**Product**
Portable borehole inspection camera with a hand reel: a lit camera probe on a cable, a reel on a trolley, a depth counter and a carry-case console with a screen. About 600 sets a year.

**Who needs it and why**
- Well-service contractors and hire firms check casings, screens and pumps on sites without mains power.
- One person brings the set from the van, runs the survey and leaves with a recording.
- Hire sets come back muddy and knocked, so they must be quick to repair.

**In the hole**
- Reach 100 m, in dry or flooded holes.
- Pass casings of 50 mm bore.
- Sealed parts rated for 30 bar outside pressure.
- Look along the hole with its own adjustable light, a field of at least 100 degrees in air and a 720-line picture.

**At the surface**
- Live picture on a screen of at least 9 inches, readable in daylight.
- Depth shown in the recorded picture, counted both ways, in steps of 0.1 m or finer.
- Five hours on its own battery, in a 12 V system drawing 14 W.

**Handling**
- Wind in 100 m within 6 minutes, with no more than 70 N at the hand.
- The probe must not run away when the operator lets go.
- Bear a cable pull of 160 N if the probe snags.
- The trolley stands unaided while winding from full depth, dry holes included.
- The cable hangs at least 250 mm clear of the trolley, to reach over well surrounds.

**Transport and service**
- The trolley passes a 600 mm gate.
- Whole set under 35 kg; console, carried separately, under 8 kg.
- The probe comes off its cable on site without opening its sealed housing.
- The reel's wearing electrical parts can be changed without unwinding the cable.

The designer's answer:

**What 100 m of cable asks for**

The 7 mm cable weighs 60 g/m and the probe about 2.1 kg. At 100 m in a dry hole that is 6.0 + 2.1 = 8.1 kg, or 80 N. The 160 N snag load is twice this, and it sizes the reel, boom and brake.

**1. Wind by hand, without gearing**

A motor would have to lift 80 N at 100 / 360 = 0.28 m/s. That is 22 W, over one and a half times the whole electrical budget, before gearbox losses. A crank fixed to the drum shaft does the job. The first layer lies at 101 mm radius, so the torque is 80 × 0.101 = 8.1 N·m, or 54 N on a 150 mm crank. At 30 rpm the drum takes in 19 m/min on the core and 26 m/min when full, so 100 m takes under 5.5 minutes.

**2. A drum that holds 105 m**

The core is 195 mm in diameter and 130 mm wide. Eight layers of 18 turns at a mean radius of 121 mm hold 2π × 0.121 × 18 × 8 = 109 m. The spare 5 m keeps turns on the core at full depth, so the anchorage doesn't carry the pull alone. The 390 mm flanges are 1 mm sheet with windows and a curled rim. Plates of 2.5 mm join them to the hubs, and four tie rods clamp the stack.

**3. A brake that works when let go**

A friction brake needs a steady hand and loses grip when wet. A pawl in a 30-tooth ratchet holds by shape. The operator lifts the pawl to lower the probe, and a spring returns it on release. One tooth is 12 degrees, at most 29 mm of cable. A snag on the full drum gives 160 × 0.1405 = 22.5 N·m, or 450 N at the 50 mm tooth root. The ratchet is screwed to the hub, so the holding load bypasses the crank and both keys.

**4. Boom or tripod**

A tripod over the hole can't be pulled over by the cable, but it is a second load to carry and set up. A boom on the trolley loses on stability and wins on handling. It is 30 mm square tube, pinned at three settings:

- **Low, 40 degrees:** the cable hangs 318 mm outside the axle end. The emptied trolley restores an estimated 25 N·m, and the cable acts about 0.36 m outside the tipping line, so it tips at 25 / 0.36 = 70 N. Cranking lowers this to an estimated 52 N. That suits holes flooded to the top, where the water carries about 4.4 kg and leaves (8.1 − 4.4) × 9.81 = 36 N; one with a deep water level counts as dry. A dry one of 50 m already pulls (3.0 + 2.1) × 9.81 = 50 N, which leaves no safe margin.
- **Steep, 70 degrees:** for deep dry holes. The trolley stands to an estimated 98 N while cranked, against 80 N. Clearance drops to 105 mm.
- **Folded, 95 degrees:** for transport.

In the steep setting a snag pulls the boom toward the drum with about 34 N·m. The lock pin, 21 mm from the pivot, takes 34 / 0.021 = 1.6 kN; the bought pin is rated at 17 kN in double shear.

**5. Count depth at the pulley**

A drum turn takes in 635 mm on the core and 883 mm when full, so drum turns don't give depth. The pulley always passes π × 77 = 242 mm. A magnet in its spindle faces an encoder chip through a closed 0.8 mm aluminium wall, so no shaft seal is needed. Two channels give the direction. In a snag the resultant of both cable legs is 240 N with the boom low and about 280 N with it steep, so the 10 mm spindle sees up to 140 × 46 / 97 = 66 MPa at the pulley hub's edge, against a yield of about 200 MPa for 303 stainless steel. One spindle end floats, which takes up the bent fork's tolerance.

**6. A probe for a 50 mm casing**

The probe is 42 mm across, which leaves 4 mm all round. Its 304 tube has a 3 mm wall, and 2 mm at the seal bores; at 30 bar the hoop stress there is 3 × 21 / 2 = 32 MPa, against a yield of about 205 MPa. Even with 2 mm throughout, elastic buckling would need 190,000 / 3.64 × (2 / 20)³ = 52 MPa, or 520 bar. Each end has two O-rings squeezed 20%.

The camera looks through a 4 mm sapphire window, which resists grit. A polycarbonate ring covers twelve LEDs. Water presses it with 1.8 kN on 145 mm² of ledge, or 13 MPa. Polycarbonate yields at about 60 MPa in a short test, but that leaves out creep beside warm LEDs. The steel rim stands 2.5 mm ahead of the ring and 4.5 mm ahead of the window, and takes the knocks.

**7. A joint that can be opened on site**

A captive M30 nut draws the cable head into the probe's tail, where two O-rings seal it. The probe housing stays shut. A sliding collar with a dog locks the nut, so it can't back off in the hole. The braid is potted in a cone that bears on a metal shoulder, so the contacts carry no pull.

**8. Power and signals**

Five hours at 14 W need 70 Wh. The 11.1 V, 8.8 Ah pack holds 98 Wh, which leaves a reserve for cold and ageing. The cable's cores run through the hollow drum shaft to a capsule slip ring. Two leads link trolley and console. The camera lead has five contacts and the counter lead four, so the encoder can't be plugged into 12 V.

The console uses a bought protective case, since 600 a year doesn't justify a mould. A folding hood shades the 10.1 inch screen.

**Making it, at 600 a year**

- **Frame and boom:** sawn steel tube, 22 mm square, 50 x 22 mm for the drum's cross member and 30 mm square for the boom, with one bent bow; welded and powder coated. Spacer sleeves stop the bolts crushing the frame's tubes.
- **Plates, brackets and panels:** laser cut, and bent where needed. No dedicated tools, and holes can move between batches.
- **Flanges:** laser-cut blanks, then pressed and curled. Both flanges share one shape, so the tool makes 1,200 a year.
- **Core:** cut flat with its cable notch, rolled and seam welded.
- **Shaft, hubs, pulley and round probe parts:** turned, with milled or drilled details.
- **Fork:** bent and welded to the boom, then both bearing seats reamed in one pass, so bending errors don't misalign them.
- **Gland plug:** moulded rubber.
- **Bought:** wheels, pull handle, crank, bearings, slip ring, camera, display, recorder, battery and case.

**Assembly and service**

1. Weld and coat the frame; fit wheels and handle.
2. Pot the cable's inner end, lead its cores through the shaft, close the drum and wind on the cable.
3. Bolt the drum to the cross member; add side plate, pawl and crank.
4. Fit the slip ring housing with three screws. Removing it gives access to the slip ring and its plug at the shaft's end, with the cable still wound.
5. Build the pulley into the fork; bolt and pin the boom.
6. Build camera, light and board on the nose cap, close the tube and leak-test it.
7. Pot the cable head on the cable's outer end, couple the probe, lay the cable in the pulley and fit the keeper pin.
8. Fit the console panels, plug in both leads and calibrate the depth.

**Check against the brief**

| Target | Verdict |
|---|---|
| 100 m reach | Met: 105 m of cable |
| 50 mm casing | Met: 42 mm |
| 30 bar | Tube met by calculation; LED ring, creep included, window, seals and cable gland to be tested |
| 100 degrees in air, 720 lines, adjustable light | Met: 120 degrees, 720p, LEDs dimmed from the console |
| 9 inch screen, daylight | Size met: 10.1 inches; readability to be tested |
| Depth steps of 0.1 m | Met at the pulley: two channels give at least four counts a turn, or 242 / 4 = 61 mm; slip over 100 m to be tested. The recorder's text overlay puts the depth in the picture |
| 5 h at 14 W | Met by calculation: 70 of 98 Wh |
| 6 minutes, 70 N | Time met at 30 rpm: under 5.5 minutes. 54 N before friction, which has 16 N to spare; to be tested |
| No runaway | Met at rest; catching a fast-running drum to be tested |
| 160 N pull | Lock pin and pulley spindle met by calculation; pawl and potted cable ends to be tested. Missed by the trolley: it tips below 160 N with the boom low, and also with it steep while cranked; until it has its fold-out legs, it then needs the operator's foot on its rear tube |
| Stands while winding | Missed with the boom low, 52 against 80 N; with it steep, 98 against 80 N, to be tested |
| 250 mm clearance | Met low, 318 mm; missed steep, 105 mm |
| 600 mm gate | Met without the fold-out legs: 521 mm, boom folded |
| 35 kg and 8 kg | Console met on estimate: 6 kg. The set comes to 27 to 31 kg, or up to 34 kg with the fold-out legs; to be weighed |
| Probe off on site | Met |
| Reel electrics | Met |
| Quick repair | Not shown yet: repair times to be taken on a muddy set before release |

**Weak spots**

- A deep dry hole behind a wide surround can't yet have both reach and stability. The setting must be chosen before the run, because moving the boom shifts the cable 213 mm sideways. Before release the trolley must get fold-out legs that stand beyond the cable and keep 250 mm clear of it, so that with the boom low neither 100 m of cable in a dry hole nor a snag can pull it over beside the operator. They have to be tried at 160 N, crank push included, fold within the 600 mm gate and weigh 3 kg at most, as the set may already reach 31 kg. Where they hinge, how they lock and how they fold past the boom and the holster has to be worked out; the model still lacks them.
- A flat window narrows the view under water to 2 × asin(sin 60 / 1.33) = 81 degrees. A dome would keep the angle, but it would stand out into the knocks.

design.py (build123d, millimetres) builds the pieces and their assembly, and ends with product, the parts list, where each made piece names the folder of its shop programs. Its other words: bodies: what moves as one, the first standing still; joins: how the copies of a body hold; joints: a tree, each at 0 in the pose drawn; stops: copies that meet at the end of a range; couples: gears, screws, belts and cables; springs: their two ends; cables: drawn only; order: each copy with the way it comes from, and how far; show: about six seconds of the product at work; digs: goes into the ground; yearly: how many are made in a year; spec: the ratings, loads, sizes and flows of such a product; drives: what moves each axis; tools: tool points with their payload. Part 1 of 5:

FILE: design.py
"""Portable borehole inspection camera: probe, hand reel on a trolley, counting boom and console."""

import math

from build123d import *


# Trolley frame, welded from square tube
TUBE, TUBE_WALL, TUBE_INNER_R = 22, 2, 0.5
TUBE_R = TUBE_INNER_R + TUBE_WALL
SPACER_L, SPACER_M6, SPACER_M8, SPACER_M10 = TUBE - TUBE_WALL, 10, 12, 14  # keep bolts from crushing the tubes
SPACER_PLAY = 0.1
WHEEL_D, WHEEL_W, WHEEL_BORE, TRACK = 115, 45, 12, 445
AXLE_Z = WHEEL_D / 2
DECK_Z = AXLE_Z + TUBE / 2  # top of the base tubes
AXLE_TUBE_L, RAIL_X, REAR_Y = 390, 179, 260
PLUG_HEAD, PLUG_DEPTH = 3, 11
FOOT_L = AXLE_Z - TUBE / 2 - PLUG_HEAD
UPRIGHT_X, TOP_BAR_Z, CROSS_H, CROSS_WALL = 88, 467, 50, 3
BAR_L = 2 * UPRIGHT_X - TUBE
BOW_TOP, BOW_R, BOW_ANGLE, BOW_LEG = 544, 450, 8, 40
BRACE_ANGLE = 60
STUB_SPIGOT, STUB_PLAY, STUB_THREAD = 20, 0.3, 15
HOLSTER_D, HOLSTER_WALL, HOLSTER_L, HOLSTER_X, HOLSTER_Z = 60, 2, 128, -137, 62
HOLSTER_EAR_T, HOLSTER_EAR_H, HOLSTER_EAR_GAP, HOLSTER_BOLT_R, HOLSTER_BOLT_Z = 3, 15, 20, 33.3, 9.5
HOLSTER_SLIT, HOLSTER_FLOOR_H, HOLSTER_DRAIN = (3, 20), 14, 16  # the bolt draws the slit shut on a plastic floor
HOLSTER_Y = -TUBE / 2 - HOLSTER_D / 2

# Telescopic pull handle
HANDLE_X, HANDLE_Y, HANDLE_BOLT_X, HANDLE_WEB, HANDLE_TRAVEL = 91, -25, 57, 22, 350
HANDLE_FOOT_Z, HANDLE_HEAD_Z, BRACKET_H, GRIP_H = 27, 491, 48, 56
OUTER_TUBE, INNER_TUBE, SLEEVE = (23, 18), (17, 12), (30, 28)

# Drum
DRUM_Y, DRUM_Z, DRUM_TURN = 138, 290, -30
FLANGE_D, FLANGE_T, FLANGE_BORE = 390, 1, 140
RIM_R, RIM_Z = 4.5, 14  # the rim is curled three quarters round, so that its cut edge faces the sheet
FLANGE_LINE = [(FLANGE_BORE / 2, 0), (134, 0), (146, 6), (167, 6), (180, RIM_Z), (FLANGE_D / 2 - RIM_R, RIM_Z)]  # inner face, (r, z), up to the curl
FLANGE_RADII = [10, 10, 6, 6]
WINDOWS, WINDOW = 12, [(105, -4.5), (121, -13), (129, -6), (129, 6), (121, 13), (105, 4.5)]
HANG_HOLE_D, HANG_HOLE_R, HANG_HOLE_ANGLE, HANG_BOSS_D, HANG_BOSS_H = 8, 157, -72, 16, 1
CORE_D, CORE_W, CORE_T = 195, 130, 1.2
NOTCH_L, NOTCH_W, NOTCH_R, NOTCH_ANGLE, TRIM_T, TRIM_LIP, ENTRY_R = 36, 10.5, 5, 45, 1.5, 3, 30  # the cable slants into the core beside a flange
PLATE_D, PLATE_T, TIE_R, TIE_D = 200, 2.5, 91, 10
TIE_L = CORE_W - 0.5  # short, so that the screws clamp the core between the flanges
PLATE_Z = CORE_W / 2 + FLANGE_T  # inner face of a hub plate, from the drum's middle
HUB_D, HUB_L, PLAIN_HUB_L, HUB_SCREW_R = 50, 34, 22, 18
HUB_Z = PLATE_Z + PLATE_T
SHAFT_D, SHAFT_BORE, SHAFT_BORE_L, WIRE_HOLE, WIRE_HOLE_Z = 20, 11, 86, 8, -56
SHAFT_START, SHAFT_STEP, SHAFT_END, CRANK_SEAT_D, SHAFT_PLAY = -136, 174, 198, 16, 0.04
KEY_W, KEY_DEPTH, KEY_L = 5, 3, 18  # DIN 6885 A 5 x 5
HUB_KEY_Z, CRANK_KEY_Z = HUB_Z + HUB_L / 2, (SHAFT_STEP + SHAFT_END) / 2
CABLE_D, CORES_D, WINDING_R, WINDING_TURNS = 7, 3.6, 144, 18  # 105 m in eight layers: five turns stay on the core at 100 m
ANCHOR_D, ANCHOR_L, ANCHOR_CABLE_R, ANCHOR_SEAT, ANCHOR_ANGLE = 54, 14, 18, 9, 135
CONE_D, CONE_L, CONE_MOUTH, CONE_THROAT, CONE_BORE, CONE_WEB = 10.8, 18, 9.5, 5.5, 11, CABLE_D + 0.5  # the braid is potted in a cone at each end of the cable
SPLICE_D, SPLICE_L, SPLICE_Z = 9, 16, -112
CRANK_R, CRANK_HUB_L, GRIP_D, GRIP_L = 150, 38, 26, 85

# Flange bearing unit UCFL204, behind the cross member
UNIT_BOLTS, UNIT_L, UNIT_W, UNIT_EAR, UNIT_H, UNIT_RING_H = 90, 113, 60, 12, 25.5, 33.3
UNIT_GRUB_Z, UNIT_GRUB_ANGLES = 28.5, (120, 240)
UNIT_CLEAR = SHAFT_D + 15  # hole in the wall behind each
PILOT_D, PILOT_T = 40, 2

# Die-cast flange bearing unit KFL004, on the side plate
KFL_BOLTS, KFL_L, KFL_BOSS_D, KFL_H, KFL_EAR, KFL_WAIST, KFL_TIP_W = 71, 90, 52, 15, 9, 32, 17
KFL_RIB, KFL_POCKET, KFL_PAD_X, KFL_SLOT = 2.5, 3, 28, (45, 13)
KFL_OUTER_D, KFL_OUTER_W, KFL_INNER_D, KFL_RING_H, KFL_GRUB_Z = 42, 12, 27, 23, 19

# Side plate, ratchet and pawl
SIDE_T, SIDE_TOP_R, SIDE_HALF, SIDE_BOTTOM, SIDE_BOLT_X = 4, 62, 131, 44, 94
SIDE_Y = REAR_Y + TUBE / 2
STAR_Z, STAR_R, STAR_INNER_R, SLOT_W = 195, 46, 20, 14
SLOTS = [(42, 140, 68), (0, 112, 66), (70, 112, 38), (43, 81, 72)]  # x (and its mirror), z, length
RATCHET_R, RATCHET_ROOT, RATCHET_TEETH, RATCHET_T = 55, 50, 30, 4
PAWL_X, PAWL_Z, PAWL_L, PAWL_OPEN, PAWL_BOSS = -87, 262, 62, 95, 13
STOP_D, PAWL_HEEL, PAWL_ARM_Y, PAWL_ARM_W, PAWL_ARM_END = 14, 25, 42, 16, -95
PAWL_STOP = (4 - PAWL_HEEL, -PAWL_BOSS - STOP_D / 2)
RATCHET_Y = DRUM_Y + HUB_Z + HUB_L
POST_L = SIDE_Y - RATCHET_Y - RATCHET_T
POST_D, POST_JOURNAL, CLIP_GROOVE = 10, RATCHET_T + 0.3, (8, 1.05)  # E-clip DIN 6799 8
SPRING_WIRE, SPRING_D, SPRING_COILS, SPRING_FREE = 1, 9, 17, 33  # lengths run to the hooks' wire centres; 8 N shut, 18 N lifted, 0.13 to 0.17 N m
SPRING_R, SPRING_SHORT, SPRING_OFF, SPRING_PIN_D, SPRING_NECK = 20, 40, 9, 5, (3.5, 2)  # the lifted pawl stops SPRING_SHORT degrees short of dead centre, so it drops in when let go
SPRING_Z = POST_L + RATCHET_T + SPRING_OFF
STOP_L = POST_L + RATCHET_T + 1

# Slip ring and its housing
SLIP_D, SLIP_L, SLIP_ROTOR_D, SLIP_ROTOR_L = 22, 28, 7.8, 9
SLIP_FLANGE_D, SLIP_FLANGE_T, SLIP_BODY_D, SLIP_H, SLIP_SCREW_R, SLIP_SPIGOT_D = 54, 4, 36, 44, 21, 24.8
SLIP_SOCKET_Z, SLIP_FLAT, SLIP_SET_Z = 30, 16, 9
SLIP_SCREWS = [(-SLIP_SCREW_R, 0), (0, SLIP_SCREW_R), (0, -SLIP_SCREW_R)]  # none under the socket, where no driver reaches

# Boom, fork and counting pulley
BOOM, BOOM_L, BOOM_TAIL, BOOM_X, BOOM_Z, BOOM_ANGLE, BOOM_FOLD = 30, 441, 12, -185, 90, 40, 55
CHEEK_T, CHEEK_L, CHEEK_OUT, CHEEK_DROP = 3, 28, 21, 18
BOOM_STOP_W, BOOM_STOP_L, BOOM_REST_L = 10, 22, 18  # two bars between the cheeks end the boom's swing
BOOM_STEEP, PIVOT_HOLE, LOCK_R, LOCK_HOLE = 70, 8.3, 21, 6.3  # a pin from the far side, through both cheeks, locks the boom low, steep or folded
LOCK_D, LOCK_GRIP, LOCK_TIP, LOCK_BALL, LOCK_BALL_OUT = 6, 40, 7, 2.5, 0.55  # detent pin 6 x 40
LOCK_SHOULDER_D, LOCK_SHOULDER_T, LOCK_TAB_H, LOCK_TAB_T, LOCK_EYE_D, LOCK_EYE_Z, LOCK_RING_D, LOCK_WIRE = 10, 2, 8, 3.5, 2.5, 7.25, 25, 1.5  # its head and pull ring
BOOM_WASHER_T, BOOM_PLAY = 1.6, 0.2  # on each side; the play leaves room for the powder coat
CHEEK_Y = BOOM / 2 + BOOM_WASHER_T + BOOM_PLAY
FORK_T, FORK_W, FORK_GAP, FORK_H, FORK_AXLE, FORK_TILT, FORK_SHIFT, FORK_CORNER = 3, 50, 120, 76, 50, 22, 3, 4
KEEPER_D, KEEPER_GAP, KEEPER_EAR = 8, 4, 8  # a pin on the far leg keeps a slack cable in the groove
PULLEY_D, PULLEY_ROOT, PULLEY_W, PULLEY_SCREW_R, PULLEY_BOSS_D, PULLEY_GROOVE = 80, 70, 16, 22, 20, 4.5
PULLEY_HUB_D, PULLEY_HUB_T, PULLEY_HUB_L, SPINDLE_D, MAGNET_Z = 52, 4, 32, 10, 10.5
BEARING_BORE, BEARING_D, BEARING_W, BEARING_FLANGE_D, BEARING_FLANGE_T, BEARING_RINGS = 8, 16, 5, 18, 1.1, (10.6, 14)  # flanged ball bearing F688
SPOT_D, SPOT_DEPTH, FLANGE_PLAY = 20, 0.3, 0.2  # the flanges lie on spot faces, and centre the two covers, which can't cock them
BEARING_FACE = BEARING_FLANGE_T - SPOT_DEPTH  # from the fork's outside
SPINDLE_FLOAT, SPINDLE_GROOVE = 2.5, (6, 0.75)  # an E-clip DIN 6799 6 locates the encoder's end; the other end floats, and takes up the fork's bends
ENCODER_W, ENCODER_T, ENCODER_H, ENCODER_SCREW, ENCODER_BOSS, ENCODER_CAP_L, ENCODER_BOARD_D = 40, 5, 14, 15, 6, 27, 23
ENCODER_RIM = ENCODER_H + 1.2  # centres the board on the magnet
ENCODER_WALL, ENCODER_CAP_D, ENCODER_SEAL_D, ENCODER_SEAL_Z, ENCODER_LOCK_Z = 0.8, 30, 26, 11, 8.8  # the chip reads the magnet through a closed wall
CAP_D, CAP_T, CAP_DEPTH, CAP_SCREW_R = 36, 7, 5.6, 13  # far bearing cap

# Probe and cable head, z from the nose
PROBE_D, PROBE_BORE, NOSE_L, PROBE_TUBE_L, TAIL_L = 42, 36, 30, 290, 15
SEAL_D, SEAL_L, SPIGOT_L, CAP_THREAD, SEAL_GROOVES, GROOVE_W = 38, 14, 26, 37, (4, 9.5), 2  # M37 x 1
KNURL_Z, KNURL_W, KNURL_TEETH, KNURL_DEPTH, NOSE_SEAM, NOSE_KNURL, NUT_KNURL = 64, 17, 80, 0.3, 16, (4, 14), (2, 22)
COUPLING_THREAD, COUPLING_PITCH, COUPLING_L, COUPLING_BORE, COUPLING_DEPTH = 30, 1.5, 20, 23, 16  # M30 x 1.5
WINDOW_D, WINDOW_T, WINDOW_Z, APERTURE, CUSHION_T, RETAINER_THREAD = 16, 4, 2, 12, 0.1, 22
RETAINER_L, RETAINER_BORE, RETAINER_MOUTH, RETAINER_PIN_R, RETAINER_PIN_HOLE = 3.5, 14.5, 20, 9.1, (1.2, 1.8)  # a cup round the window; its cone clears the lens's field
NOSE_GUARD = 2.5  # the rim stands ahead of cover and window, and takes the knocks
LED_WELL, LED_WELL_DEPTH, LED_COVER, LED_COVER_T, LED_COUNT, LED_WIRE_R = (26, 35.4), 8, (24.4, 37), 4.5, 12, 14.8  # 30 bar press the cover on its ledges with 13 MPa
LED_SEAL_Z, LED_SEAL_GAP, LED_JOINT_D, LED_WIRE_D, LED_LEAD_D, POTTING_L, NOSE_BORE, SPANNER_HOLE = 1, 1.15, 4.5, 3.2, 1.6, 20, 22, (5, 2.5)
CAMERA_L, CAMERA_W, CAMERA_POST_X, CAMERA_LEAD_Y = 34, 14, 5, 5.5
CAMERA_STUD, CAMERA_SPACER_THREAD = 3.5, 6  # the camera stands on two male-female standoffs
CARRIER_L, CARRIER_W, CARRIER_T, CARRIER_Y, CARRIER_SCREW_X = 135, 22, 1.5, -9.5, 14
PROBE_BOARD, PROBE_BOARD_Z, PROBE_BOARD_HOLE, PROBE_POST = (100, 22), 78, 45, 6
INSERT_D, INSERT_L, INSERT_KEY_W, INSERT_KEY_R, INSERT_KEY_H = 12, 14, 3, 7, 2
GUIDE_PIN_D, GUIDE_PIN_L, GUIDE_PIN_OUT, GUIDE_PIN_R = 2.5, 14, 8, 8.2  # it clocks the head 3 before the contacts meet
CONTACTS, CONTACT_R, CONTACT_D, CONTACT_L = 5, 3.3, 1.5, 5
WIRING_D, CUP_L, CUP_BORE = 11, 3.5, 1.1  # the chamber behind the socket insert clears its sleeved solder cups
HEAD_D, HEAD_L, HEAD_SPIGOT, HEAD_FLANGE, HEAD_GROOVES, HEAD_FLAT = 26.5, 125, 15.5, 5, (4.5, 10), (48, 10, 25)
CONE_SEAT, GLAND_D, GLAND_Z, GLAND_WASHER_T, GLAND_PLUG_L, GLAND_SQUEEZE = 70, 17.5, 93, 1.5, 10, 1.4
NUT_D, NUT_L, COLLAR_L, COLLAR_THREAD, RING_D, RING_L, COLLAR_NECK = 41, 31, 35, 32, 40, 15, 12
COLLAR_NOTCHES, COLLAR_NOTCH_W, COLLAR_NOTCH_R, COLLAR_SCREW_Z, COLLAR_SCREW_ANGLES, COLLAR_SINK = 4, 8, 17.2, 5, (90, 210, 330), 4.2
COLLAR_TRAVEL = 44  # slid back, the collar lets the nut turn and clear the thread, so that the head is plugged in by hand first
# Slid home, the collar's dog enters the nut and locks it: the stop screw keys the collar to the head, and the guide pin the head to the tail cap
DOG_D, DOG_L, DOG_R, DOG_PLAY, DOG_SEATS = 4.7, 3, 12.6, 0.3, 12
RUNWAY_W, RUNWAY_DEPTH, RUNWAY_SPARE = 3.2, 1, 0.5  # the collar's stop screw runs in a slot under the head
RUNWAY_L = COLLAR_TRAVEL + 3 + RUNWAY_SPARE
RELIEF_D, RELIEF_TIP_D, RELIEF_KNEE, RELIEF_BEND = 24, 10, 105, 14
SLEEVE_D, SLEEVE_START, EXIT_R = (9.5, 7.8), 5, 21
NOSE_Z, PROBE_SLOPE, PROBE_YAW = 19, 30.5, -17
TAIL_Z = NOSE_L + PROBE_TUBE_L - SPIGOT_L
TAIL_CAP_L = SPIGOT_L + TAIL_L + COUPLING_L
HEAD_Z = TAIL_Z + TAIL_CAP_L - HEAD_SPIGOT
NUT_Z = HEAD_Z + HEAD_SPIGOT + HEAD_FLANGE - 21
COLLAR_Z = NUT_Z + NUT_L
RUNWAY_Z = COLLAR_Z - HEAD_Z + COLLAR_SCREW_Z + (COLLAR_TRAVEL - RUNWAY_SPARE) / 2
CARRIER_Z = NOSE_L + SPIGOT_L
GLAND_NUT_Z = GLAND_Z + 2 * GLAND_WASHER_T + GLAND_PLUG_L

# Console, in a stock protective case: x from the hinge to the latches, z = 0 where base and lid meet
CONSOLE_AT, CONSOLE_YAW, LID_OPEN = (695, 35), -20, 118.5
CASE_X, CASE_Y, CASE_R, CASE_H, CASE_WALL, DRAFT = 177, 223, 26, 150, 3.5, 1
LID_H, RIM, BASE_RIM_H, LID_RIM_H, GROOVE_DEPTH, GASKET_H = 54, 12, 16, 15, 11, 8
HINGE_X, HINGE_Y, LUG, LEAF, LEAF_PITCH, KNUCKLE_R, HINGE_PIN_D = -197, 150, 3.2, 4, 9, 6.5, 5
BANDS, BAND_W, BAND_H, LIP_Y, LIP_H = (-120, 104), 33, 2, 170, 7
LATCH_Y, LATCH_W, LATCH_AXIS, LATCH_PIN_D, LATCH_OPEN, LATCH_RANGE = 120, 38, (184, 27), 4, (65, 0), 100
CARRY_Y, CARRY_W, CARRY_AXIS, CARRY_DROP = 65, 16, (185, -30), 72  # carrying handle
LATCH_EYES, HASP_Y, HASP_W, HASP_T, HASP_OUT, HASP_HOLE = [(30, 10), (54, 6)], 88, 18, 4, 24, 6.5
LID_RIB_H, LID_BEAD, LID_BEAD_AT = 2, (170, 9, 1.5), (-15, 32)
PANEL_Z, PANEL_T, PANEL_X, PANEL_Y = -27, 2, 172, 218
WALL_SCREW_X, WALL_SCREW_Z, PANEL_SCREW_Y, BRACKET_W, BRACKET_T = (-2, 28), -66, 204, 50, 2
KEYBOARD, KEYBOARD_X, KEYBOARD_SCREWS, KEYBOARD_LEAD = (128, 330), 70, (104, 300), (20, 40)
BUTTON_X, BUTTON_PITCH, BUTTON_L, BUTTON_ROWS_Y, CURSOR_Y = -79, 22, 17, 6, -59
BUTTONS = [(BUTTON_X + i * BUTTON_PITCH, BUTTON_ROWS_Y + j * BUTTON_PITCH) for i, j in ((-1, -1), (-1, 0), (-1, 1), (1, -1), (1, 0), (1, 1), (0, 2))]
BUTTONS += [(BUTTON_X + i * BUTTON_PITCH, CURSOR_Y + j * BUTTON_PITCH) for i, j in ((-1, 0), (1, 0), (0, 1), (0, 0), (0, -1))]  # the cursor cross
VIDEO_AT, VIDEO_BODY, VIDEO_NECK = (-60, -150), (9, 10.5, 10), (6, 4.5)  # 3.5 mm jack for a second monitor
SOCKETS, DIMMER_AT, SWITCH_AT, FUSE_AT = [(-113, -150), (-80, -150)], (-41, 82), (-40, 150), (-42, 184)
PLUG_L, SHORT_PLUG_L, BOOT_L = 36, 24, 69
RECORDER_AT, RECORDER, JACK_AT, LOOM_AT = (-114, 118), (44, 84), (-106, 195), (-153, -8)
CONTROL_AT, CONTROL_BOARD, CONTROL_POST = (-79, -5), (90, 146), 30
POWER_AT, POWER_BOARD, POWER_POST, BOARD_T, BOARD_EDGE = (75, 95), (70, 84), 10, 1.6, 5
BATTERY_AT, BATTERY, BATTERY_GAP, TRAY_T, TRAY_FOOT, TRAY_STUDS = (70, -70), (70, 112, 38), 2, 1.5, 16, (44, 135)

# Lid panel, monitor and hood
LID_PANEL_Z, LID_PANEL_T, LID_SCREW_X, LID_SCREW_Y = 10, 1.5, 158, (-190, -65, 65, 190)
LID_SLOT = (5, 3.8)  # the slots point at the panel's middle, so that the plastic lid can grow and shrink under it
SCREEN_X, SCREEN, MONITOR, MONITOR_SCREWS = 16, (126, 222), (168, 250, 8), (152, 228)  # the screws stand close to the hood's ears
BEZEL, HOOD_T, HOOD_R, HOOD_PIVOT, SIDE_PIVOT_Y = (182, 252), 1, 1, 6.5, 115
SIDE_OFFSETS, TOP_OFFSET = (6, 7.3), 6.8  # from each flap to its pivots, so that they fold one over another
SIDE_FLAP_L, SIDE_FLAP_CUT, TOP_FLAP_L, TOP_PIVOT_X, TOP_PIVOT_Z, EAR_R, EAR_GAP = 128, 48, 165, 92, 9.5, 4.5, 0.5
BUMPERS, BUMPER_D, BUMPER_H = [(77, -70), (-77, -2)], 20, 10  # the folded hood lies on them
KEYS_X, KEYS_Y, LAMP_Y, LID_LOOM_AT, LOOM_HOLE = -140, (20, 42, 64, 86), 130, (-150, -20), 12
CLINCH = {3: (4.2, 6.3, 1.5), 4: (5.4, 7.9, 2)}  # self-clinching nuts: hole, body, height

# Connectors on the boards, (x, y) from each board's middle
PROBE_PLUGS = {"tail": (35, 4.5), "camera": (-36, 4.5), "light": (-36, -5)}
CONTROL_PLUGS = {"supply": (37, -25), "counter": (-18, 65), "camera": (14, 65), "dimmer": (37, -48), "recorder": (-37, -42), "buttons": (37, 5)}
POWER_PLUGS = {"battery": (12, 35), "charger": (14, -35), "fuse": (-2, -35), "switch": (-18, -35), "control": (-28, 18), "recorder": (-28, -2)}

PITCH = {2: 0.4, 3: 0.5, 4: 0.7, 5: 0.8, 6: 1, 8: 1.25, 10: 1.5}
HEX_AF = {3: 5.5, 4: 7, 5: 8, 6: 10, 8: 13, 10: 16}
UP, DOWN = (Align.CENTER, Align.CENTER, Align.MIN), (Align.CENTER, Align.CENTER, Align.MAX)
CUT = Mode.SUBTRACT


def sin(degrees):
    return math.sin(math.radians(degrees))


def cos(degrees):
    return math.cos(math.radians(degrees))


def tan(degrees):
    return math.tan(math.radians(degrees))


def polar(radius, degrees):
    return radius * cos(degrees), radius * sin(degrees)


def grid(x, y, about=(0, 0)):
    """The four corners of a rectangle x by y."""
    return [(about[0] + i * x / 2, about[1] + j * y / 2) for i in (-1, 1) for j in (-1, 1)]


def at(origin, z, x=None):
    """A place whose z axis, and x axis if given, point as named."""
    return Plane(origin=origin, x_dir=x, z_dir=z).location


def front(x, y, z):
    return at((x, y, z), (0, -1, 0), (1, 0, 0))


def back(x, y, z):
    return at((x, y, z), (0, 1, 0), (1, 0, 0))


def flipped(x=0, y=0, z=0):
    return Pos(x, y, z) * Rot(X=180)


def radial(radius, z, degrees=0):
    """A place on a cylinder about Z, its z axis pointing outward."""
    return at((*polar(radius, degrees), z), (*polar(1, degrees), 0), (0, 0, 1))


# Places that follow from the sizes
PAWL_DISTANCE = math.hypot(PAWL_X, DRUM_Z - PAWL_Z)
PAWL_SHUT = math.degrees(math.atan2(DRUM_Z - PAWL_Z, -PAWL_X) + math.acos((PAWL_DISTANCE**2 + PAWL_L**2 - (RATCHET_ROOT + 0.7) ** 2) / (2 * PAWL_DISTANCE * PAWL_L)))
TOOTH_ANGLE = math.degrees(math.atan2(PAWL_Z - DRUM_Z + PAWL_L * sin(PAWL_SHUT), PAWL_X + PAWL_L * cos(PAWL_SHUT))) - DRUM_TURN - 1.5
PAWL_LIFT = PAWL_OPEN - PAWL_SHUT
STOP_X, STOP_Z, _ = Vector(PAWL_X, PAWL_Z) + Vector(PAWL_STOP).rotate(Axis.Z, PAWL_OPEN - 90)
SPRING_PIN = polar(SPRING_R, math.degrees(math.atan2(-PAWL_STOP[1], -PAWL_STOP[0])) - SPRING_SHORT)
SPRING_ANCHOR = Vector(PAWL_STOP).rotate(Axis.Z, PAWL_LIFT)  # the stop, seen from the shut pawl
SPRING_L = round((Vector(SPRING_PIN) - SPRING_ANCHOR).length + SPRING_NECK[0] + SPRING_WIRE, 2)  # the hooks bear on the far sides of the necks
LOCK_HOLES = [polar(LOCK_R, 180 - angle) for angle in (BOOM_ANGLE, BOOM_STEEP, BOOM_ANGLE + BOOM_FOLD)]
BOW_KNEE = (BOW_R * sin(BOW_ANGLE), -BOW_R * (1 - cos(BOW_ANGLE)))
BOW_END = (BOW_KNEE[0] + BOW_LEG * cos(BOW_ANGLE), BOW_KNEE[1] - BOW_LEG * sin(BOW_ANGLE))
UPRIGHT_L = BOW_TOP + BOW_KNEE[1] - (UPRIGHT_X - BOW_KNEE[0]) * tan(BOW_ANGLE) - TUBE / 2 / cos(BOW_ANGLE) - DECK_Z
BRACE_X = AXLE_TUBE_L / 2 - TUBE / 2 / sin(BRACE_ANGLE)
BRACE_L = (BRACE_X - UPRIGHT_X - TUBE / 2) / cos(BRACE_ANGLE)
BOOM_MITRE = 90 - BOOM_ANGLE - FORK_TILT
BOOM_LOW, BOOM_HIGH = (Rot(Z=180 - angle) for angle in (BOOM_ANGLE, BOOM_ANGLE + BOOM_FOLD))  # on a cheek, with x along the boom
BOOM_STOPS = [BOOM_LOW * Pos(BOOM_STOP_L, BOOM / 2) * Rot(X=-90), BOOM_HIGH * Pos(BOOM_REST_L, -BOOM / 2) * Rot(X=90)]
BOOM_PLACE = at((BOOM_X, DRUM_Y, BOOM_Z), (-cos(BOOM_ANGLE), 0, sin(BOOM_ANGLE)), (sin(BOOM_ANGLE), 0, cos(BOOM_ANGLE)))
FORK = BOOM_PLACE * Pos(Z=BOOM_L) * Rot(Y=BOOM_MITRE) * Pos(FORK_SHIFT)
SPINDLE = FORK * front(0, 0, FORK_AXLE)
PULLEY_R = (PULLEY_ROOT + CABLE_D) / 2
KEEPER_X, KEEPER_Z, _ = Vector(0, FORK_AXLE) + Vector(polar(PULLEY_D / 2 + KEEPER_GAP + KEEPER_D / 2, 180 - FORK_TILT))
KEEPER_L = FORK_GAP / 2 - FORK_T + PULLEY_W / 2
EXIT, EXIT_TURN = Pos(SPINDLE.position) * Pos(-PULLEY_ROOT / 2 - PULLEY_GROOVE) * Rot(Z=PROBE_YAW), 90 - PROBE_SLOPE - RELIEF_BEND  # where the cable leaves the groove
RELIEF_RISE = EXIT.position.Z - EXIT_R * sin(EXIT_TURN) - NOSE_Z - (HEAD_Z + HEAD_L + RELIEF_KNEE) * sin(PROBE_SLOPE)
RELIEF_LEGS = (RELIEF_KNEE, RELIEF_RISE / cos(EXIT_TURN))
PROBE_REACH = EXIT_R * (1 - cos(EXIT_TURN)) + RELIEF_LEGS[1] * sin(EXIT_TURN) + (HEAD_Z + HEAD_L + RELIEF_KNEE) * cos(PROBE_SLOPE)
HOLSTER_EAR_Y = math.sqrt(HOLSTER_D**2 - HOLSTER_EAR_GAP**2) / 2  # where the ears meet the tube
RELIEF_TIP = Vector(0, 0, RELIEF_LEGS[0]) + Vector(sin(RELIEF_BEND), 0, cos(RELIEF_BEND)) * RELIEF_LEGS[1]
WALL_Y = CASE_Y + WALL_SCREW_Z * tan(DRAFT)  # outside of the end wall at its screws


# Sketches and tools that several pieces share
def outline(points, plane=Plane.XY):
    """A closed outline through (x, y); a third number rounds that corner, or chamfers it if negative."""
    with BuildSketch(plane, mode=Mode.PRIVATE) as sketch:
        Polygon(*[p[:2] for p in points], align=None)
        for x, y, size in (p for p in points if len(p) > 2 and p[2]):
            corner = sketch.vertices().sort_by_distance((x, y, 0))[0]
            fillet(corner, size) if size > 0 else chamfer(corner, -size)
    return sketch.sketch


def profile(*points):
    """The half section of a round piece, as (diameter, z) with the corners of outline()."""
    return outline([(d / 2, *rest) for d, *rest in points], Plane.XZ)


def ring(outer, inner, z0, z1, edge=0):
    return profile((inner, z0), (outer, z0, edge), (outer, z1, edge), (inner, z1))


def grooves(d, root, starts):
    """Points of O-ring grooves on a spigot, for rising z."""
    return [p for z in starts for p in ((d, z), (root, z), (root, z + GROOVE_W), (d, z + GROOVE_W))]


def drilled(d, depth):
    """A blind hole down from z = 0, with the drill's point."""
    with BuildPart(mode=Mode.PRIVATE) as hole:
        revolve(profile((0, 0), (d, 0), (d, -depth), (0, -depth - 0.3 * d)), Axis.Z)
    return hole.part


def tapped(d, depth):
    """A blind tapped hole down from z = 0, drilled three pitches deeper than its thread."""
    core, bottom = d - PITCH[d], depth + 3 * PITCH[d]
    with BuildPart(mode=Mode.PRIVATE) as hole:
        revolve(profile((0, 0), (d, 0), (d, -depth), (core, -depth), (core, -bottom), (0, -bottom - 0.3 * core)), Axis.Z)
    return hole.part


def square_tube(start, end, mitres=(0, 0), w=TUBE, h=TUBE, wall=TUBE_WALL):
    """Sawn tube along Z; a mitre lengthens the +x side at the end and shortens it at the start."""
    with BuildPart(mode=Mode.PRIVATE) as tube:
        with BuildSketch(Plane.XY.offset(start - w)):
            RectangleRounded(w, h, TUBE_INNER_R + wall)
            RectangleRounded(w - 2 * wall, h - 2 * wall, TUBE_INNER_R, mode=CUT)
        extrude(amount=end - start + 2 * w)
        split(bisect_by=Plane((0, 0, start), z_dir=(-sin(mitres[0]), 0, cos(mitres[0]))), keep=Keep.TOP)
        split(bisect_by=Plane((0, 0, end), z_dir=(-sin(mitres[1]), 0, cos(mitres[1]))), keep=Keep.BOTTOM)
    return tube.part


def strip(line, t, radii, plane):
    """The section of bent sheet: line is its right-hand face, and radii are the inner radii of its bends."""
    points = [Vector(p) for p in line]
    ways = [(b - a).normalized() for a, b in zip(points, points[1:])]
    normals = [Vector(-w.Y, w.X) for w in ways]
    shifts = [normals[0], *[(a + b) / (1 + a.dot(b)) for a, b in zip(normals, normals[1:])], normals[-1]]
    left = [a.cross(b).Z > 0 for a, b in zip(ways, ways[1:])]
    near = [0, *[r + t * turn for r, turn in zip(radii, left)], 0]
    far = [0, *[r + t * (not turn) for r, turn in zip(radii, left)], 0]
    other = [p + s * t for p, s in zip(points, shifts)]
    return outline([(p.X, p.Y, r) for p, r in zip(points, near)] + [(p.X, p.Y, r) for p, r in zip(other, far)][::-1], plane)


def bent_ear(x0, x1, shape, hole):
    """An ear bent up at the edge y = 0 of hood sheet that lies on z = 0; shape and hole are (x, z)."""
    bend = HOOD_R + HOOD_T
    with BuildPart(mode=Mode.PRIVATE) as ear:
        with BuildSketch(Plane.YZ.offset(x0)):
            with Locations((0, bend)):
                Circle(bend)
                Circle(HOOD_R, mode=CUT)
            Rectangle(bend, bend, align=(Align.MIN, Align.MIN), mode=Mode.INTERSECT)
        extrude(amount=x1 - x0)
        extrude(outline([(x0, bend), (x1, bend), *shape], Plane.XZ.offset(-bend)), amount=HOOD_T, dir=(0, -1, 0))
        with Locations(at((hole[0], 0, hole[1]), (0, 1, 0))):
            Cylinder(1.6, 10, mode=CUT)
    return ear.part


def drafted(x, y, z0, z1, r=0, at_xy=(0, 0), draft=DRAFT):
    """A block x by y at z0 that narrows by its draft toward z1."""
    less = abs(z1 - z0) * tan(draft)
    with BuildPart(mode=Mode.PRIVATE) as block:
        for z, inset in ((z0, 0), (z1, less)):
            with BuildSketch(Plane((*at_xy, z), x_dir=(1, 0, 0), z_dir=(0, 0, 1))):
                RectangleRounded(x - 2 * inset, y - 2 * inset, r - inset) if r else Rectangle(x - 2 * inset, y - 2 * inset)
        loft(ruled=True)
    return block.part


def case_wall(beyond, z0, z1, draft=DRAFT):
    """The case's plan, grown by beyond, from z0 to z1."""
    return drafted(2 * (CASE_X + beyond), 2 * (CASE_Y + beyond), z0, z1, CASE_R + beyond, draft=draft)


def rib(points, y, t=LEAF):
    """An upright rib of the case with the side outline (x, z); it thins away from the parting at z = 0."""
    low, high = min(p[1] for p in points) - 1, max(p[1] for p in points) + 1
    with BuildPart(mode=Mode.PRIVATE) as piece:
        extrude(outline(points, Plane.XZ.offset(-y)), amount=t, both=True)
        half = [(t / 2 - abs(z) * tan(0.6), z) for z in sorted({low, high, min(max(0, low), high)})]
        extrude(outline([(y + w, z) for w, z in half] + [(y - w, z) for w, z in half[::-1]], Plane.YZ), amount=2 * CASE_X, both=True, mode=Mode.INTERSECT)
    return piece.part


# Trolley
HANDLE_HOLES = [front(0, -TUBE / 2, s * HANDLE_BOLT_X) for s in (-1, 1)]
SIDE_HOLES = [radial(TUBE / 2, s * SIDE_BOLT_X) for s in (-1, 1)]
UNIT_HOLES = [front(0, -TUBE / 2, s * UNIT_BOLTS / 2) for s in (-1, 1)]
SLIP_HOLES = [front(0, -TUBE / 2, 0) * Rot(Z=90) * Pos(xy) for xy in SLIP_SCREWS]


def make_axle_tube():
    with BuildPart() as tube:
        add(square_tube(-AXLE_TUBE_L / 2, AXLE_TUBE_L / 2))
        with Locations(*HANDLE_HOLES):
            CounterBoreHole(3.3, SPACER_M6 / 2, SPACER_L)
    return tube.part


def make_rear_tube():
    with BuildPart() as tube:
        add(square_tube(-RAIL_X, RAIL_X, (-45, 45)))
        with Locations(*SIDE_HOLES):
            CounterBoreHole(4.5, SPACER_M8 / 2, SPACER_L)
    return tube.part


def make_side_rail():
    return square_tube(TUBE / 2, REAR_Y, (0, 45))


def make_foot():
    return square_tube(0, FOOT_L)


def make_upright():
    return square_tube(0, UPRIGHT_L, (0, -BOW_ANGLE))


def make_brace():
    return square_tube(0, BRACE_L, (BRACE_ANGLE - 90, BRACE_ANGLE))


def make_top_bar():
    with BuildPart() as tube:
        add(square_tube(-BAR_L / 2, BAR_L / 2))
        with Locations(*HANDLE_HOLES):
            CounterBoreHole(3.3, SPACER_M6 / 2, SPACER_L)
    return tube.part


def make_cross_member():
    with BuildPart() as tube:
        add(square_tube(-BAR_L / 2, BAR_L / 2, w=CROSS_H, wall=CROSS_WALL))
        with Locations(back(0, TUBE / 2, 0)):
            CounterBoreHole(SLIP_SPIGOT_D / 2 + 0.1, UNIT_CLEAR / 2, TUBE / 2)
        with Locations(*UNIT_HOLES):
            CounterBoreHole(5.5, SPACER_M10 / 2, TUBE - CROSS_WALL)
        with Locations(*SLIP_HOLES):  # M3 for the slip ring housing
            Cylinder(1.5, CROSS_WALL + 2, align=DOWN, mode=CUT)
    return tube.part


def make_bow():
    with BuildPart() as bow:
        with BuildLine() as path:
            Line((-BOW_END[0], BOW_END[1]), (-BOW_KNEE[0], BOW_KNEE[1]))
            ThreePointArc((-BOW_KNEE[0], BOW_KNEE[1]), (0, 0), BOW_KNEE)
            Line(BOW_KNEE, BOW_END)
        with BuildSketch(Plane((-BOW_END[0], BOW_END[1], 0), x_dir=(0, 0, 1), z_dir=(*polar(1, BOW_ANGLE), 0))):
            RectangleRounded(TUBE, TUBE, TUBE_R)
            RectangleRounded(TUBE - 2 * TUBE_WALL, TUBE - 2 * TUBE_WALL, TUBE_INNER_R, mode=CUT)
        sweep(path=path.wire())
    return bow.part


STUB_COLLAR = (TRACK - WHEEL_W - AXLE_TUBE_L) / 2 - STUB_PLAY
STUB_END = STUB_COLLAR + WHEEL_W + 2 * STUB_PLAY


def make_stub_axle():
    spigot, journal, tip = TUBE - 2 * TUBE_WALL - 0.2, WHEEL_BORE - 0.1, STUB_END + STUB_THREAD
    with BuildPart() as axle:
        revolve(profile((0, -STUB_SPIGOT), (spigot, -STUB_SPIGOT, -1), (spigot, 0), (TUBE, 0), (TUBE, STUB_COLLAR, -0.5), (journal, STUB_COLLAR), (journal, STUB_END),
                        (7.8, STUB_END), (7.8, STUB_END + 2), (10, STUB_END + 2), (10, tip, -1), (0, tip)), Axis.Z)
    return axle.part


def make_holster():
    width, height = HOLSTER_SLIT
    with BuildPart() as holster:
        revolve(ring(HOLSTER_D, HOLSTER_D - 2 * HOLSTER_WALL, 0, HOLSTER_L), Axis.Z)
        with BuildSketch(Plane.XZ):
            SlotOverall(2 * height, width, rotation=90)
        extrude(amount=HOLSTER_D, mode=CUT)
    return holster.part


def make_holster_ear():
    """An arch each side of the slit, which holds the bolt close to the tube; origin on the bolt's axis."""
    half, root = HOLSTER_EAR_H / 2, HOLSTER_BOLT_R - HOLSTER_EAR_Y
    with BuildPart() as ear:
        with BuildSketch():
            with Locations((half, 0)):
                SlotCenterToCenter(2 * half, HOLSTER_EAR_H)
                SlotCenterToCenter(2 * half, 6.6, mode=CUT)
            with Locations((root, 0)):
                Rectangle(2 * HOLSTER_EAR_H, 2 * HOLSTER_EAR_H, align=(Align.MIN, Align.CENTER), mode=CUT)
        extrude(amount=HOLSTER_EAR_T)
    return ear.part


def make_holster_floor():
    """The probe's rim stands on it and drains through it"""
    with BuildPart() as floor:
        revolve(ring(HOLSTER_D - 2 * HOLSTER_WALL - 0.06, HOLSTER_DRAIN, 0, HOLSTER_FLOOR_H, -1), Axis.Z)
    return floor.part


def cheek_outline():
    """About the boom's pivot: it sits on the side rail's corner, and covers the boom's foot and both stops."""
    edge, deck, side = -RAIL_X - TUBE / 2 - BOOM_X, DECK_Z - BOOM_Z, BOOM / 2 + CHEEK_T
    heel = (CHEEK_OUT - side * sin(BOOM_ANGLE)) / cos(BOOM_ANGLE)
    corners = [(BOOM_LOW * Pos(heel, side), 4), (BOOM_LOW * Pos(CHEEK_L, side), 1), (BOOM_LOW * Pos(CHEEK_L, -BOOM / 2), 3),
               (BOOM_HIGH * Pos(BOOM_REST_L + BOOM_STOP_W / 2 + 1, -side), 1), (BOOM_HIGH * Pos(0, -side), 10)]
    return outline([(edge, deck), (edge, deck - CHEEK_DROP), (edge - 6, deck - CHEEK_DROP, 2), (-CHEEK_OUT, deck, 8), *[(p.position.X, p.position.Y, r) for p, r in corners], (edge + TUBE - 3, deck)])


def make_boom_quadrant():
    """A cheek, with a hole for each of the boom's settings"""
    with BuildPart() as quadrant:
        with BuildSketch():
            Circle(CHEEK_L)
            add(outline([(0, 0), polar(2 * CHEEK_L, 180 - BOOM_ANGLE), (0, 2 * CHEEK_L), polar(2 * CHEEK_L, BOOM_ANGLE + 15)]), mode=Mode.INTERSECT)
            add(cheek_outline())
            Circle(PIVOT_HOLE / 2 + 0.1, mode=CUT)
            with Locations(*LOCK_HOLES):
                Circle(LOCK_HOLE / 2, mode=CUT)
        extrude(amount=CHEEK_T)
    return quadrant.part


def make_boom_stop():
    """A flat bar between the cheeks"""
    with BuildPart() as stop:
        Box(BOOM_STOP_W, 2 * CHEEK_Y, CHEEK_T, align=UP)
    return stop.part


def make_lock_pin():
    """Origin under its shoulder; the sprung ball comes out beyond the near cheek"""
    top, end = LOCK_SHOULDER_T + LOCK_TAB_H, -LOCK_GRIP - LOCK_TIP
    with BuildPart() as pin:
        revolve(profile((0, end), (LOCK_D, end, -0.9), (LOCK_D, 0), (LOCK_SHOULDER_D, 0, -0.3), (LOCK_SHOULDER_D, LOCK_SHOULDER_T, -0.3), (LOCK_D, LOCK_SHOULDER_T), (LOCK_D, top, 0.8), (0, top)), Axis.Z)
        with Locations((0, 0, LOCK_SHOULDER_T)), GridLocations(LOCK_TAB_T + LOCK_D, 0, 2, 1):
            Box(LOCK_D, LOCK_D, LOCK_TAB_H, align=UP, mode=CUT)
        with Locations((0, 0, LOCK_EYE_Z)):
            Cylinder(LOCK_EYE_D / 2, LOCK_D, rotation=(0, 90, 0), mode=CUT)
        with Locations((LOCK_D / 2 + LOCK_BALL_OUT - LOCK_BALL / 2, 0, -LOCK_GRIP - LOCK_BALL / 2)):
            Sphere(LOCK_BALL / 2)
    return pin.part


def make_lock_pin_ring():
    radius = (LOCK_RING_D - LOCK_WIRE) / 2
    with BuildPart() as pull:
        with Locations((0, 0, LOCK_EYE_Z + radius)):
            Torus(radius, LOCK_WIRE / 2, rotation=(90, 0, 0))
    return pull.part


def make_side_plate():
    """Origin on the drum's axis."""
    bottom = SIDE_BOTTOM - DRUM_Z
    lean = math.degrees(math.atan2(SIDE_HALF, -bottom) - math.asin(SIDE_TOP_R / math.hypot(SIDE_HALF, bottom)))
    shoulder = polar(SIDE_TOP_R, lean)
    pivot, stop = (PAWL_X, PAWL_Z - DRUM_Z), (STOP_X, STOP_Z - DRUM_Z)
    with BuildPart() as plate:
        with BuildSketch():
            Circle(SIDE_TOP_R)
            add(outline([(-SIDE_HALF, bottom, 10), (SIDE_HALF, bottom, 10), shoulder, (-shoulder[0], shoulder[1])]))
            add(outline([(-60, pivot[1] + 15), (pivot[0] - 14, pivot[1] + 15, 14), (stop[0] - 15, stop[1] - 13, 10), (-60, stop[1] - 13)]))  # ear for the pawl
            Circle(UNIT_CLEAR / 2, mode=CUT)
            with GridLocations(KFL_BOLTS, 0, 2, 1):
                Circle(4.5, mode=CUT)
            with Locations(pivot, *[(s * SIDE_BOLT_X, AXLE_Z - DRUM_Z) for s in (-1, 1)]):
                Circle(4.5, mode=CUT)
            with Locations(stop):
                Circle(3.3, mode=CUT)
            with Locations((0, STAR_Z - DRUM_Z)):
                Polygon(*[polar(STAR_INNER_R if k % 2 else STAR_R, 90 + 36 * k) for k in range(10)], align=None, mode=CUT)
            for x, z, length in SLOTS:
                with Locations(*{(x, z - DRUM_Z), (-x, z - DRUM_Z)}):
                    SlotOverall(length, SLOT_W, mode=CUT)
        extrude(amount=SIDE_T)
    return plate.part


def make_tube_plug():
    inside = TUBE - 2 * TUBE_WALL
    with BuildPart() as plug:
        with BuildSketch():
            RectangleRounded(TUBE, TUBE, TUBE_R)
        extrude(amount=PLUG_HEAD)
        fillet(plug.faces().sort_by(Axis.Z)[-1].edges(), 1)
        with BuildSketch():
            RectangleRounded(inside + 0.02, inside + 0.02, 1)
            Rectangle(inside - 4, inside - 4, mode=CUT)
        extrude(amount=-PLUG_DEPTH)
    return plug.part


def make_tyre():
    half = WHEEL_W / 2 - 1
    with BuildPart() as tyre:
        revolve(profile((76, -half), (WHEEL_D - 3, -half, 9), (WHEEL_D - 0.6, -3), (WHEEL_D, -2), (WHEEL_D, 2), (WHEEL_D - 0.6, 3), (WHEEL_D - 3, half, 9), (76, half)), Axis.Z)
    return tyre.part

def make_wheel_centre():
    half = WHEEL_W / 2
    side = [(WHEEL_BORE, half), (26, half), (28, 4), (68, 4), (70, half - 2), (76, half - 2)]
    with BuildPart() as centre:
        revolve(profile(*side, *[(d, -z) for d, z in side[::-1]]), Axis.Z)
        with PolarLocations(24, 6):
            Box(23, 3, WHEEL_W - 10)
    return centre.part


def make_handle_frame():
    """Two outer tubes in their brackets; origin on the floor, between the tubes."""
    with BuildPart() as frame:
        for z, bolt_z in ((HANDLE_FOOT_Z, AXLE_Z), (HANDLE_HEAD_Z - BRACKET_H, TOP_BAR_Z)):
            with BuildSketch(Plane.XY.offset(z)):
                with GridLocations(2 * HANDLE_X, 0, 2, 1):
                    RectangleRounded(*SLEEVE, 5)
            extrude(amount=BRACKET_H)
            with Locations((0, (SLEEVE[1] - HANDLE_WEB) / 2, bolt_z + 1)):
                Box(2 * HANDLE_X - SLEEVE[0] + 6, HANDLE_WEB, BRACKET_H - 6)
            with Locations((0, SLEEVE[1] / 2, bolt_z + 1)):  # cored from behind
                Box(2 * HANDLE_BOLT_X - 20, 2 * HANDLE_WEB - 6, BRACKET_H - 12, mode=CUT)
            with Locations(*[at((s * HANDLE_BOLT_X, 0, bolt_z), (0, 1, 0)) for s in (-1, 1)]):
                Hole(3.3)
        with BuildSketch(Plane.XY.offset(HANDLE_FOOT_Z + 3)):
            with GridLocations(2 * HANDLE_X, 0, 2, 1):
                RectangleRounded(*OUTER_TUBE, 4)
        extrude(amount=HANDLE_HEAD_Z - HANDLE_FOOT_Z - 6)
        for z0, z1, less in ((HANDLE_FOOT_Z + 3, HANDLE_HEAD_Z - 20, 0), (HANDLE_HEAD_Z - 20, HANDLE_HEAD_Z, 3.6)):
            with BuildSketch(Plane.XY.offset(z0)):
                with GridLocations(2 * HANDLE_X, 0, 2, 1):
                    RectangleRounded(OUTER_TUBE[0] - 2 - less, OUTER_TUBE[1] - 2 - less, 3)
            extrude(amount=z1 - z0, mode=CUT)
    return frame.part


def make_handle_tube():
    """Inner tube with its slider, hanging from the grip's underside."""
    length = HANDLE_TRAVEL + 20
    with BuildPart() as tube:
        with BuildSketch():
            RectangleRounded(*INNER_TUBE, 3)
        extrude(amount=-length)
        with BuildSketch(Plane.XY.offset(-length)):
            RectangleRounded(OUTER_TUBE[0] - 2.4, OUTER_TUBE[1] - 2.4, 3)
        extrude(amount=-30)
        with BuildSketch():
            RectangleRounded(INNER_TUBE[0] - 2, INNER_TUBE[1] - 2, 2)
        extrude(amount=-length - 30, mode=CUT)
    return tube.part


def make_handle_grip():
    outer, inner = HANDLE_X + 12, HANDLE_X - 11
    with BuildPart() as grip:
        with BuildSketch(Plane.XZ):
            with BuildLine():
                Polyline((-outer, GRIP_H - 6), (-outer + 1, 0), (-inner, 0), (-inner + 1, 14))
                RadiusArc((-inner + 1, 14), (-inner + 18, 28), 15)
                ThreePointArc((-inner + 18, 28), (0, 22), (inner - 18, 28))
                RadiusArc((inner - 18, 28), (inner - 1, 14), 15)
                Polyline((inner - 1, 14), (inner, 0), (outer - 1, 0), (outer, GRIP_H - 6))
                ThreePointArc((outer, GRIP_H - 6), (0, GRIP_H), (-outer, GRIP_H - 6))
            make_face()
        extrude(amount=12, both=True)
        fillet(grip.edges().filter_by(lambda e: e.center().Z > 1), 3)
        with Locations((0, 0, GRIP_H - 9)):  # well of the release button
            Box(59, 30, 12, align=UP, mode=CUT)
        with Locations(*[(0, s * 12, GRIP_H - 17) for s in (-1, 1)]):  # seam of its top shell
            Box(2 * inner, 1, 0.8, mode=CUT)
    return grip.part


def make_handle_button():
    with BuildPart() as button:
        with BuildSketch():
            RectangleRounded(58, 25, 5)
        extrude(amount=10)
        with Locations(at((0, 0, 57), (0, 1, 0))):  # hollow for the thumb
            Cylinder(50, 30, mode=CUT)
    return button.part


# Drum
def flange_section(start=FLANGE_BORE / 2):
    """The pressed sheet from the radius start up to the curl."""
    return strip([(start, 0), *FLANGE_LINE[1:]], FLANGE_T, FLANGE_RADII, Plane.XZ)


def hang_boss(z):
    """What the boss round the hanging hole raises from a face at z."""
    with BuildPart(mode=Mode.PRIVATE) as boss:
        with Locations((*polar(HANG_HOLE_R, HANG_HOLE_ANGLE), z)):
            Cone(HANG_BOSS_D / 2, HANG_BOSS_D / 2 - 2.5 * HANG_BOSS_H, HANG_BOSS_H, align=UP)
    return boss.part


def pressed_flange(rim):
    """The flange with the section rim on its edge."""
    band = FLANGE_LINE[2][1]
    with BuildPart(mode=Mode.PRIVATE) as flange:
        revolve(flange_section() + rim, Axis.Z)
        add(hang_boss(band + FLANGE_T))
        add(hang_boss(band), mode=CUT)
        with BuildSketch():
            with PolarLocations(0, WINDOWS):
                add(outline([(*corner, 2) for corner in WINDOW]))
            with PolarLocations(TIE_R, 4):
                Circle(3)
            with Locations(polar(HANG_HOLE_R, HANG_HOLE_ANGLE)):
                Circle(HANG_HOLE_D / 2)
        extrude(amount=20, both=True, mode=CUT)
    return flange.part


def make_flange():
    with BuildSketch(Plane.XZ) as curl:
        with Locations((FLANGE_D / 2 - RIM_R, RIM_Z + FLANGE_T - RIM_R)):
            Circle(RIM_R)
            Circle(RIM_R - FLANGE_T, mode=CUT)
            Rectangle(RIM_R, RIM_R, align=(Align.MAX, Align.MIN), mode=CUT)
    return pressed_flange(curl.sketch)


def core_notch(more=0):
    """The notch in the core's edge as a block through the wall, larger by more all round."""
    with BuildPart(mode=Mode.PRIVATE) as block:
        with BuildSketch(Plane(radial(CORE_D / 2, CORE_W / 2, NOTCH_ANGLE))):
            RectangleRounded(2 * (NOTCH_W + more), NOTCH_L + 2 * more, NOTCH_R + more)
        extrude(amount=CABLE_D + 2, both=True)
    return block.part


def make_core():
    with BuildPart() as core:
        revolve(ring(CORE_D, CORE_D - 2 * CORE_T, -CORE_W / 2, CORE_W / 2), Axis.Z)
        add(core_notch(), mode=CUT)
    return core.part


def make_core_grommet():
    """Rubber channel on the notch's edge"""
    with BuildPart() as grommet:
        revolve(ring(CORE_D + 2 * TRIM_T, CORE_D - 2 * (CORE_T + TRIM_T), 0, CORE_W / 2), Axis.Z)
        add(core_notch(TRIM_LIP), mode=Mode.INTERSECT)
        add([core_notch(-TRIM_T), make_core()], mode=CUT)
    return grommet.part


def make_tie_rod():
    """Centres the core and takes the flanges' screws"""
    with BuildPart() as rod:
        revolve(ring(TIE_D, 0, -TIE_L / 2, TIE_L / 2, -0.5), Axis.Z)
        with Locations(Pos(Z=TIE_L / 2), Rot(X=180) * Pos(Z=TIE_L / 2)):
            add(tapped(5, 11), mode=CUT)
    return rod.part


def make_hub_plate():
    with BuildPart() as plate:
        with BuildSketch():
            Circle(PLATE_D / 2)
            Circle(SHAFT_D / 2 + 0.2, mode=CUT)
            with PolarLocations(TIE_R, 4):
                Circle(2.75, mode=CUT)
            with PolarLocations(HUB_SCREW_R, 4, start_angle=45):
                Circle(2.75, mode=CUT)
            with Locations((SHAFT_D / 2, 0)):  # passes the key
                Rectangle(6, KEY_W + 1, mode=CUT)
        extrude(amount=PLATE_T)
    return plate.part


def make_hub():
    with BuildPart() as hub:
        revolve(profile((SHAFT_D, 0, -0.5), (HUB_D, 0, -1), (HUB_D, HUB_L, -1), (SHAFT_D, HUB_L, -0.5)), Axis.Z)
        Box(SHAFT_D / 2 + KEY_W - KEY_DEPTH + 0.3, KEY_W, HUB_L, align=(Align.MIN, Align.CENTER, Align.MIN), mode=CUT)
        for end in (Pos(Z=HUB_L), Rot(X=180)):
            with Locations(end), PolarLocations(HUB_SCREW_R, 4, start_angle=45):
                add(tapped(5, 11), mode=CUT)
        with Locations(radial(0, HUB_L / 2, 180)):  # M6 set screw
            Cylinder(3, HUB_D, align=UP, mode=CUT)
    return hub.part


def make_plain_hub():
    """On the handle side; it carries weight and no torque"""
    with BuildPart() as hub:
        revolve(profile((SHAFT_D, 0, -0.5), (HUB_D, 0, -1), (HUB_D, PLAIN_HUB_L, -1), (SHAFT_D, PLAIN_HUB_L, -0.5)), Axis.Z)
        with Locations(Rot(X=180)), PolarLocations(HUB_SCREW_R, 4, start_angle=45):
            add(tapped(5, 11), mode=CUT)
        with Locations(radial(0, PLAIN_HUB_L / 2, 180)):  # M6 set screw
            Cylinder(3, HUB_D, align=UP, mode=CUT)
    return hub.part


def make_shaft():
    """Origin at the drum's middle."""
    d, seat = SHAFT_D - SHAFT_PLAY, CRANK_SEAT_D - SHAFT_PLAY
    with BuildPart() as shaft:
        revolve(profile((0, SHAFT_START), (d, SHAFT_START, -1), (d, SHAFT_STEP, -0.5), (seat, SHAFT_STEP), (seat, SHAFT_END, -1), (0, SHAFT_END)), Axis.Z)
        with Locations(Pos(Z=SHAFT_START) * Rot(X=180)):
            add(drilled(SHAFT_BORE, SHAFT_BORE_L), mode=CUT)
        with Locations((0, 0, SHAFT_END)):
            add(tapped(6, 14), mode=CUT)
        for z, seat_d in ((HUB_KEY_Z, SHAFT_D), (CRANK_KEY_Z, CRANK_SEAT_D)):
            with BuildSketch(Plane(radial(seat_d / 2 - KEY_DEPTH, z))):
                SlotOverall(KEY_L, KEY_W - 0.02)
            extrude(amount=KEY_W, mode=CUT)
        with Locations(radial(0, WIRE_HOLE_Z, ANCHOR_ANGLE)):  # way in for the cable's cores
            Cylinder(WIRE_HOLE / 2, SHAFT_D, align=UP, mode=CUT)
    return shaft.part


def make_key():
    with BuildPart() as key:
        with BuildSketch():
            SlotOverall(KEY_L, KEY_W)
        extrude(amount=KEY_W)
    return key.part


def make_anchor_ring():
    """Holds the cone on the cable's inner end to the shaft"""
    with BuildPart() as anchor:
        revolve(profile((SHAFT_D, 0, -0.5), (ANCHOR_D, 0, -0.5), (ANCHOR_D, ANCHOR_L, -0.5), (SHAFT_D, ANCHOR_L, -0.5)), Axis.Z)
        with Locations(flipped(ANCHOR_CABLE_R)):
            CounterBoreHole(CONE_WEB / 2, CONE_BORE / 2, ANCHOR_SEAT)
        with Locations(radial(0, ANCHOR_L / 2, 180)):  # M6 set screw
            Cylinder(3, ANCHOR_D, align=UP, mode=CUT)
    return anchor.part


def make_winding():
    pitch = (CORE_W - 0.4) / WINDING_TURNS
    start, crest = -WINDING_TURNS * pitch / 2, WINDING_R - 2.5
    with BuildPart() as winding:
        with BuildSketch(Plane.XZ):
            with BuildLine():
                Polyline((crest, start), (CORE_D / 2, start), (CORE_D / 2, -start), (crest, -start))
                for k in range(WINDING_TURNS):
                    ThreePointArc((crest, start + k * pitch), (WINDING_R, start + (k + 0.5) * pitch), (crest, start + (k + 1) * pitch))
            make_face()
        revolve(axis=Axis.Z)
        add(core_notch(TRIM_LIP + 0.5), mode=CUT)
    return winding.part


def make_grommet(hole, sheet):
    bore, rim, lip = {6: (4, 9, 1.5), 12: (8, 16, 2)}[hole]
    r = 0.4 * lip
    with BuildPart() as grommet:
        revolve(profile((bore, -sheet - lip, r / 2), (rim, -sheet - lip, r), (rim, -sheet, r), (hole, -sheet), (hole, 0), (rim, 0, r), (rim, lip, r), (bore, lip, r / 2)), Axis.Z)
    return grommet.part


def make_splice():
    """In-line plug and socket, slim enough for the shaft's bore"""
    with BuildPart() as splice:
        revolve(ring(SPLICE_D, 0, 0, SPLICE_L, -1), Axis.Z)
    return splice.part


def make_ratchet_wheel():
    step = 360 / RATCHET_TEETH
    with BuildPart() as wheel:
        with BuildSketch():
            Polygon(*[polar(r, TOOTH_ANGLE + k * step) for k in range(RATCHET_TEETH) for r in (RATCHET_R, RATCHET_ROOT)], align=None)
            Circle(SHAFT_D / 2 + 0.2, mode=CUT)
            with PolarLocations(HUB_SCREW_R, 4, start_angle=45):
                Circle(2.75, mode=CUT)
        extrude(amount=RATCHET_T)
    return wheel.part


def make_pawl():
    """The operator holds it out of the teeth while lowering; let go, it stops the drum within one tooth."""
    top, bottom = PAWL_ARM_Y + PAWL_ARM_W / 2, PAWL_ARM_Y - PAWL_ARM_W / 2
    with BuildPart() as pawl:
        with BuildSketch():
            add(outline([(0, PAWL_L), (-7, PAWL_L - 2.3), (-14, top - 3, 2), (-34, top, 30), (PAWL_ARM_END, top, 3), (PAWL_ARM_END, bottom, 3), (-30, bottom, 18), (-21, 8, 10),
                         (-PAWL_HEEL, -PAWL_BOSS, 2), (PAWL_BOSS, -PAWL_BOSS, 12), (SPRING_R + 8, -3, 7), (SPRING_R + 6, 8, 7), (-1, 38, 12), (-1, PAWL_L - 10, 20)]))
            Circle(POST_D / 2 + 0.1, mode=CUT)
            with Locations(SPRING_PIN):
                Circle(SPRING_PIN_D / 2, mode=CUT)
        extrude(amount=RATCHET_T)
    return pawl.part


def make_pawl_grip():
    with BuildPart() as grip:
        with BuildSketch():
            RectangleRounded(PAWL_ARM_W + 4, RATCHET_T + 4, 3)
        extrude(amount=42)
        fillet(grip.faces().sort_by(Axis.Z)[-1].edges(), 2)
        Box(PAWL_ARM_W - 0.04, RATCHET_T - 0.04, 40, align=UP, mode=CUT)
    return grip.part


def make_pawl_post():
    (root, width), groove = CLIP_GROOVE, POST_L + POST_JOURNAL
    with BuildPart() as post:
        revolve(profile((0, 0), (20, 0, -0.5), (20, POST_L, -0.5), (POST_D, POST_L), (POST_D, groove), (root, groove), (root, groove + width), (POST_D, groove + width),
                        (POST_D, groove + 3, -0.5), (0, groove + 3)), Axis.Z)
        with Locations(Rot(X=180)):
            add(tapped(8, 14), mode=CUT)
    return post.part


def spring_neck(z):
    """Points of a pin's end, with a neck for the spring's hook at z."""
    root, width = SPRING_NECK
    return [(SPRING_PIN_D, z - width / 2), (root, z - width / 2), (root, z + width / 2), (SPRING_PIN_D, z + width / 2), (SPRING_PIN_D, z + 3, -0.3), (0, z + 3)]


def make_pawl_stop():
    """Its end holds the pawl's spring"""
    with BuildPart() as stop:
        revolve(profile((0, 0), (STOP_D, 0, -0.5), (STOP_D, STOP_L, -0.5), (SPRING_PIN_D, STOP_L), *spring_neck(SPRING_Z)), Axis.Z)
        with Locations(Rot(X=180)):
            add(tapped(6, 14), mode=CUT)
    return stop.part
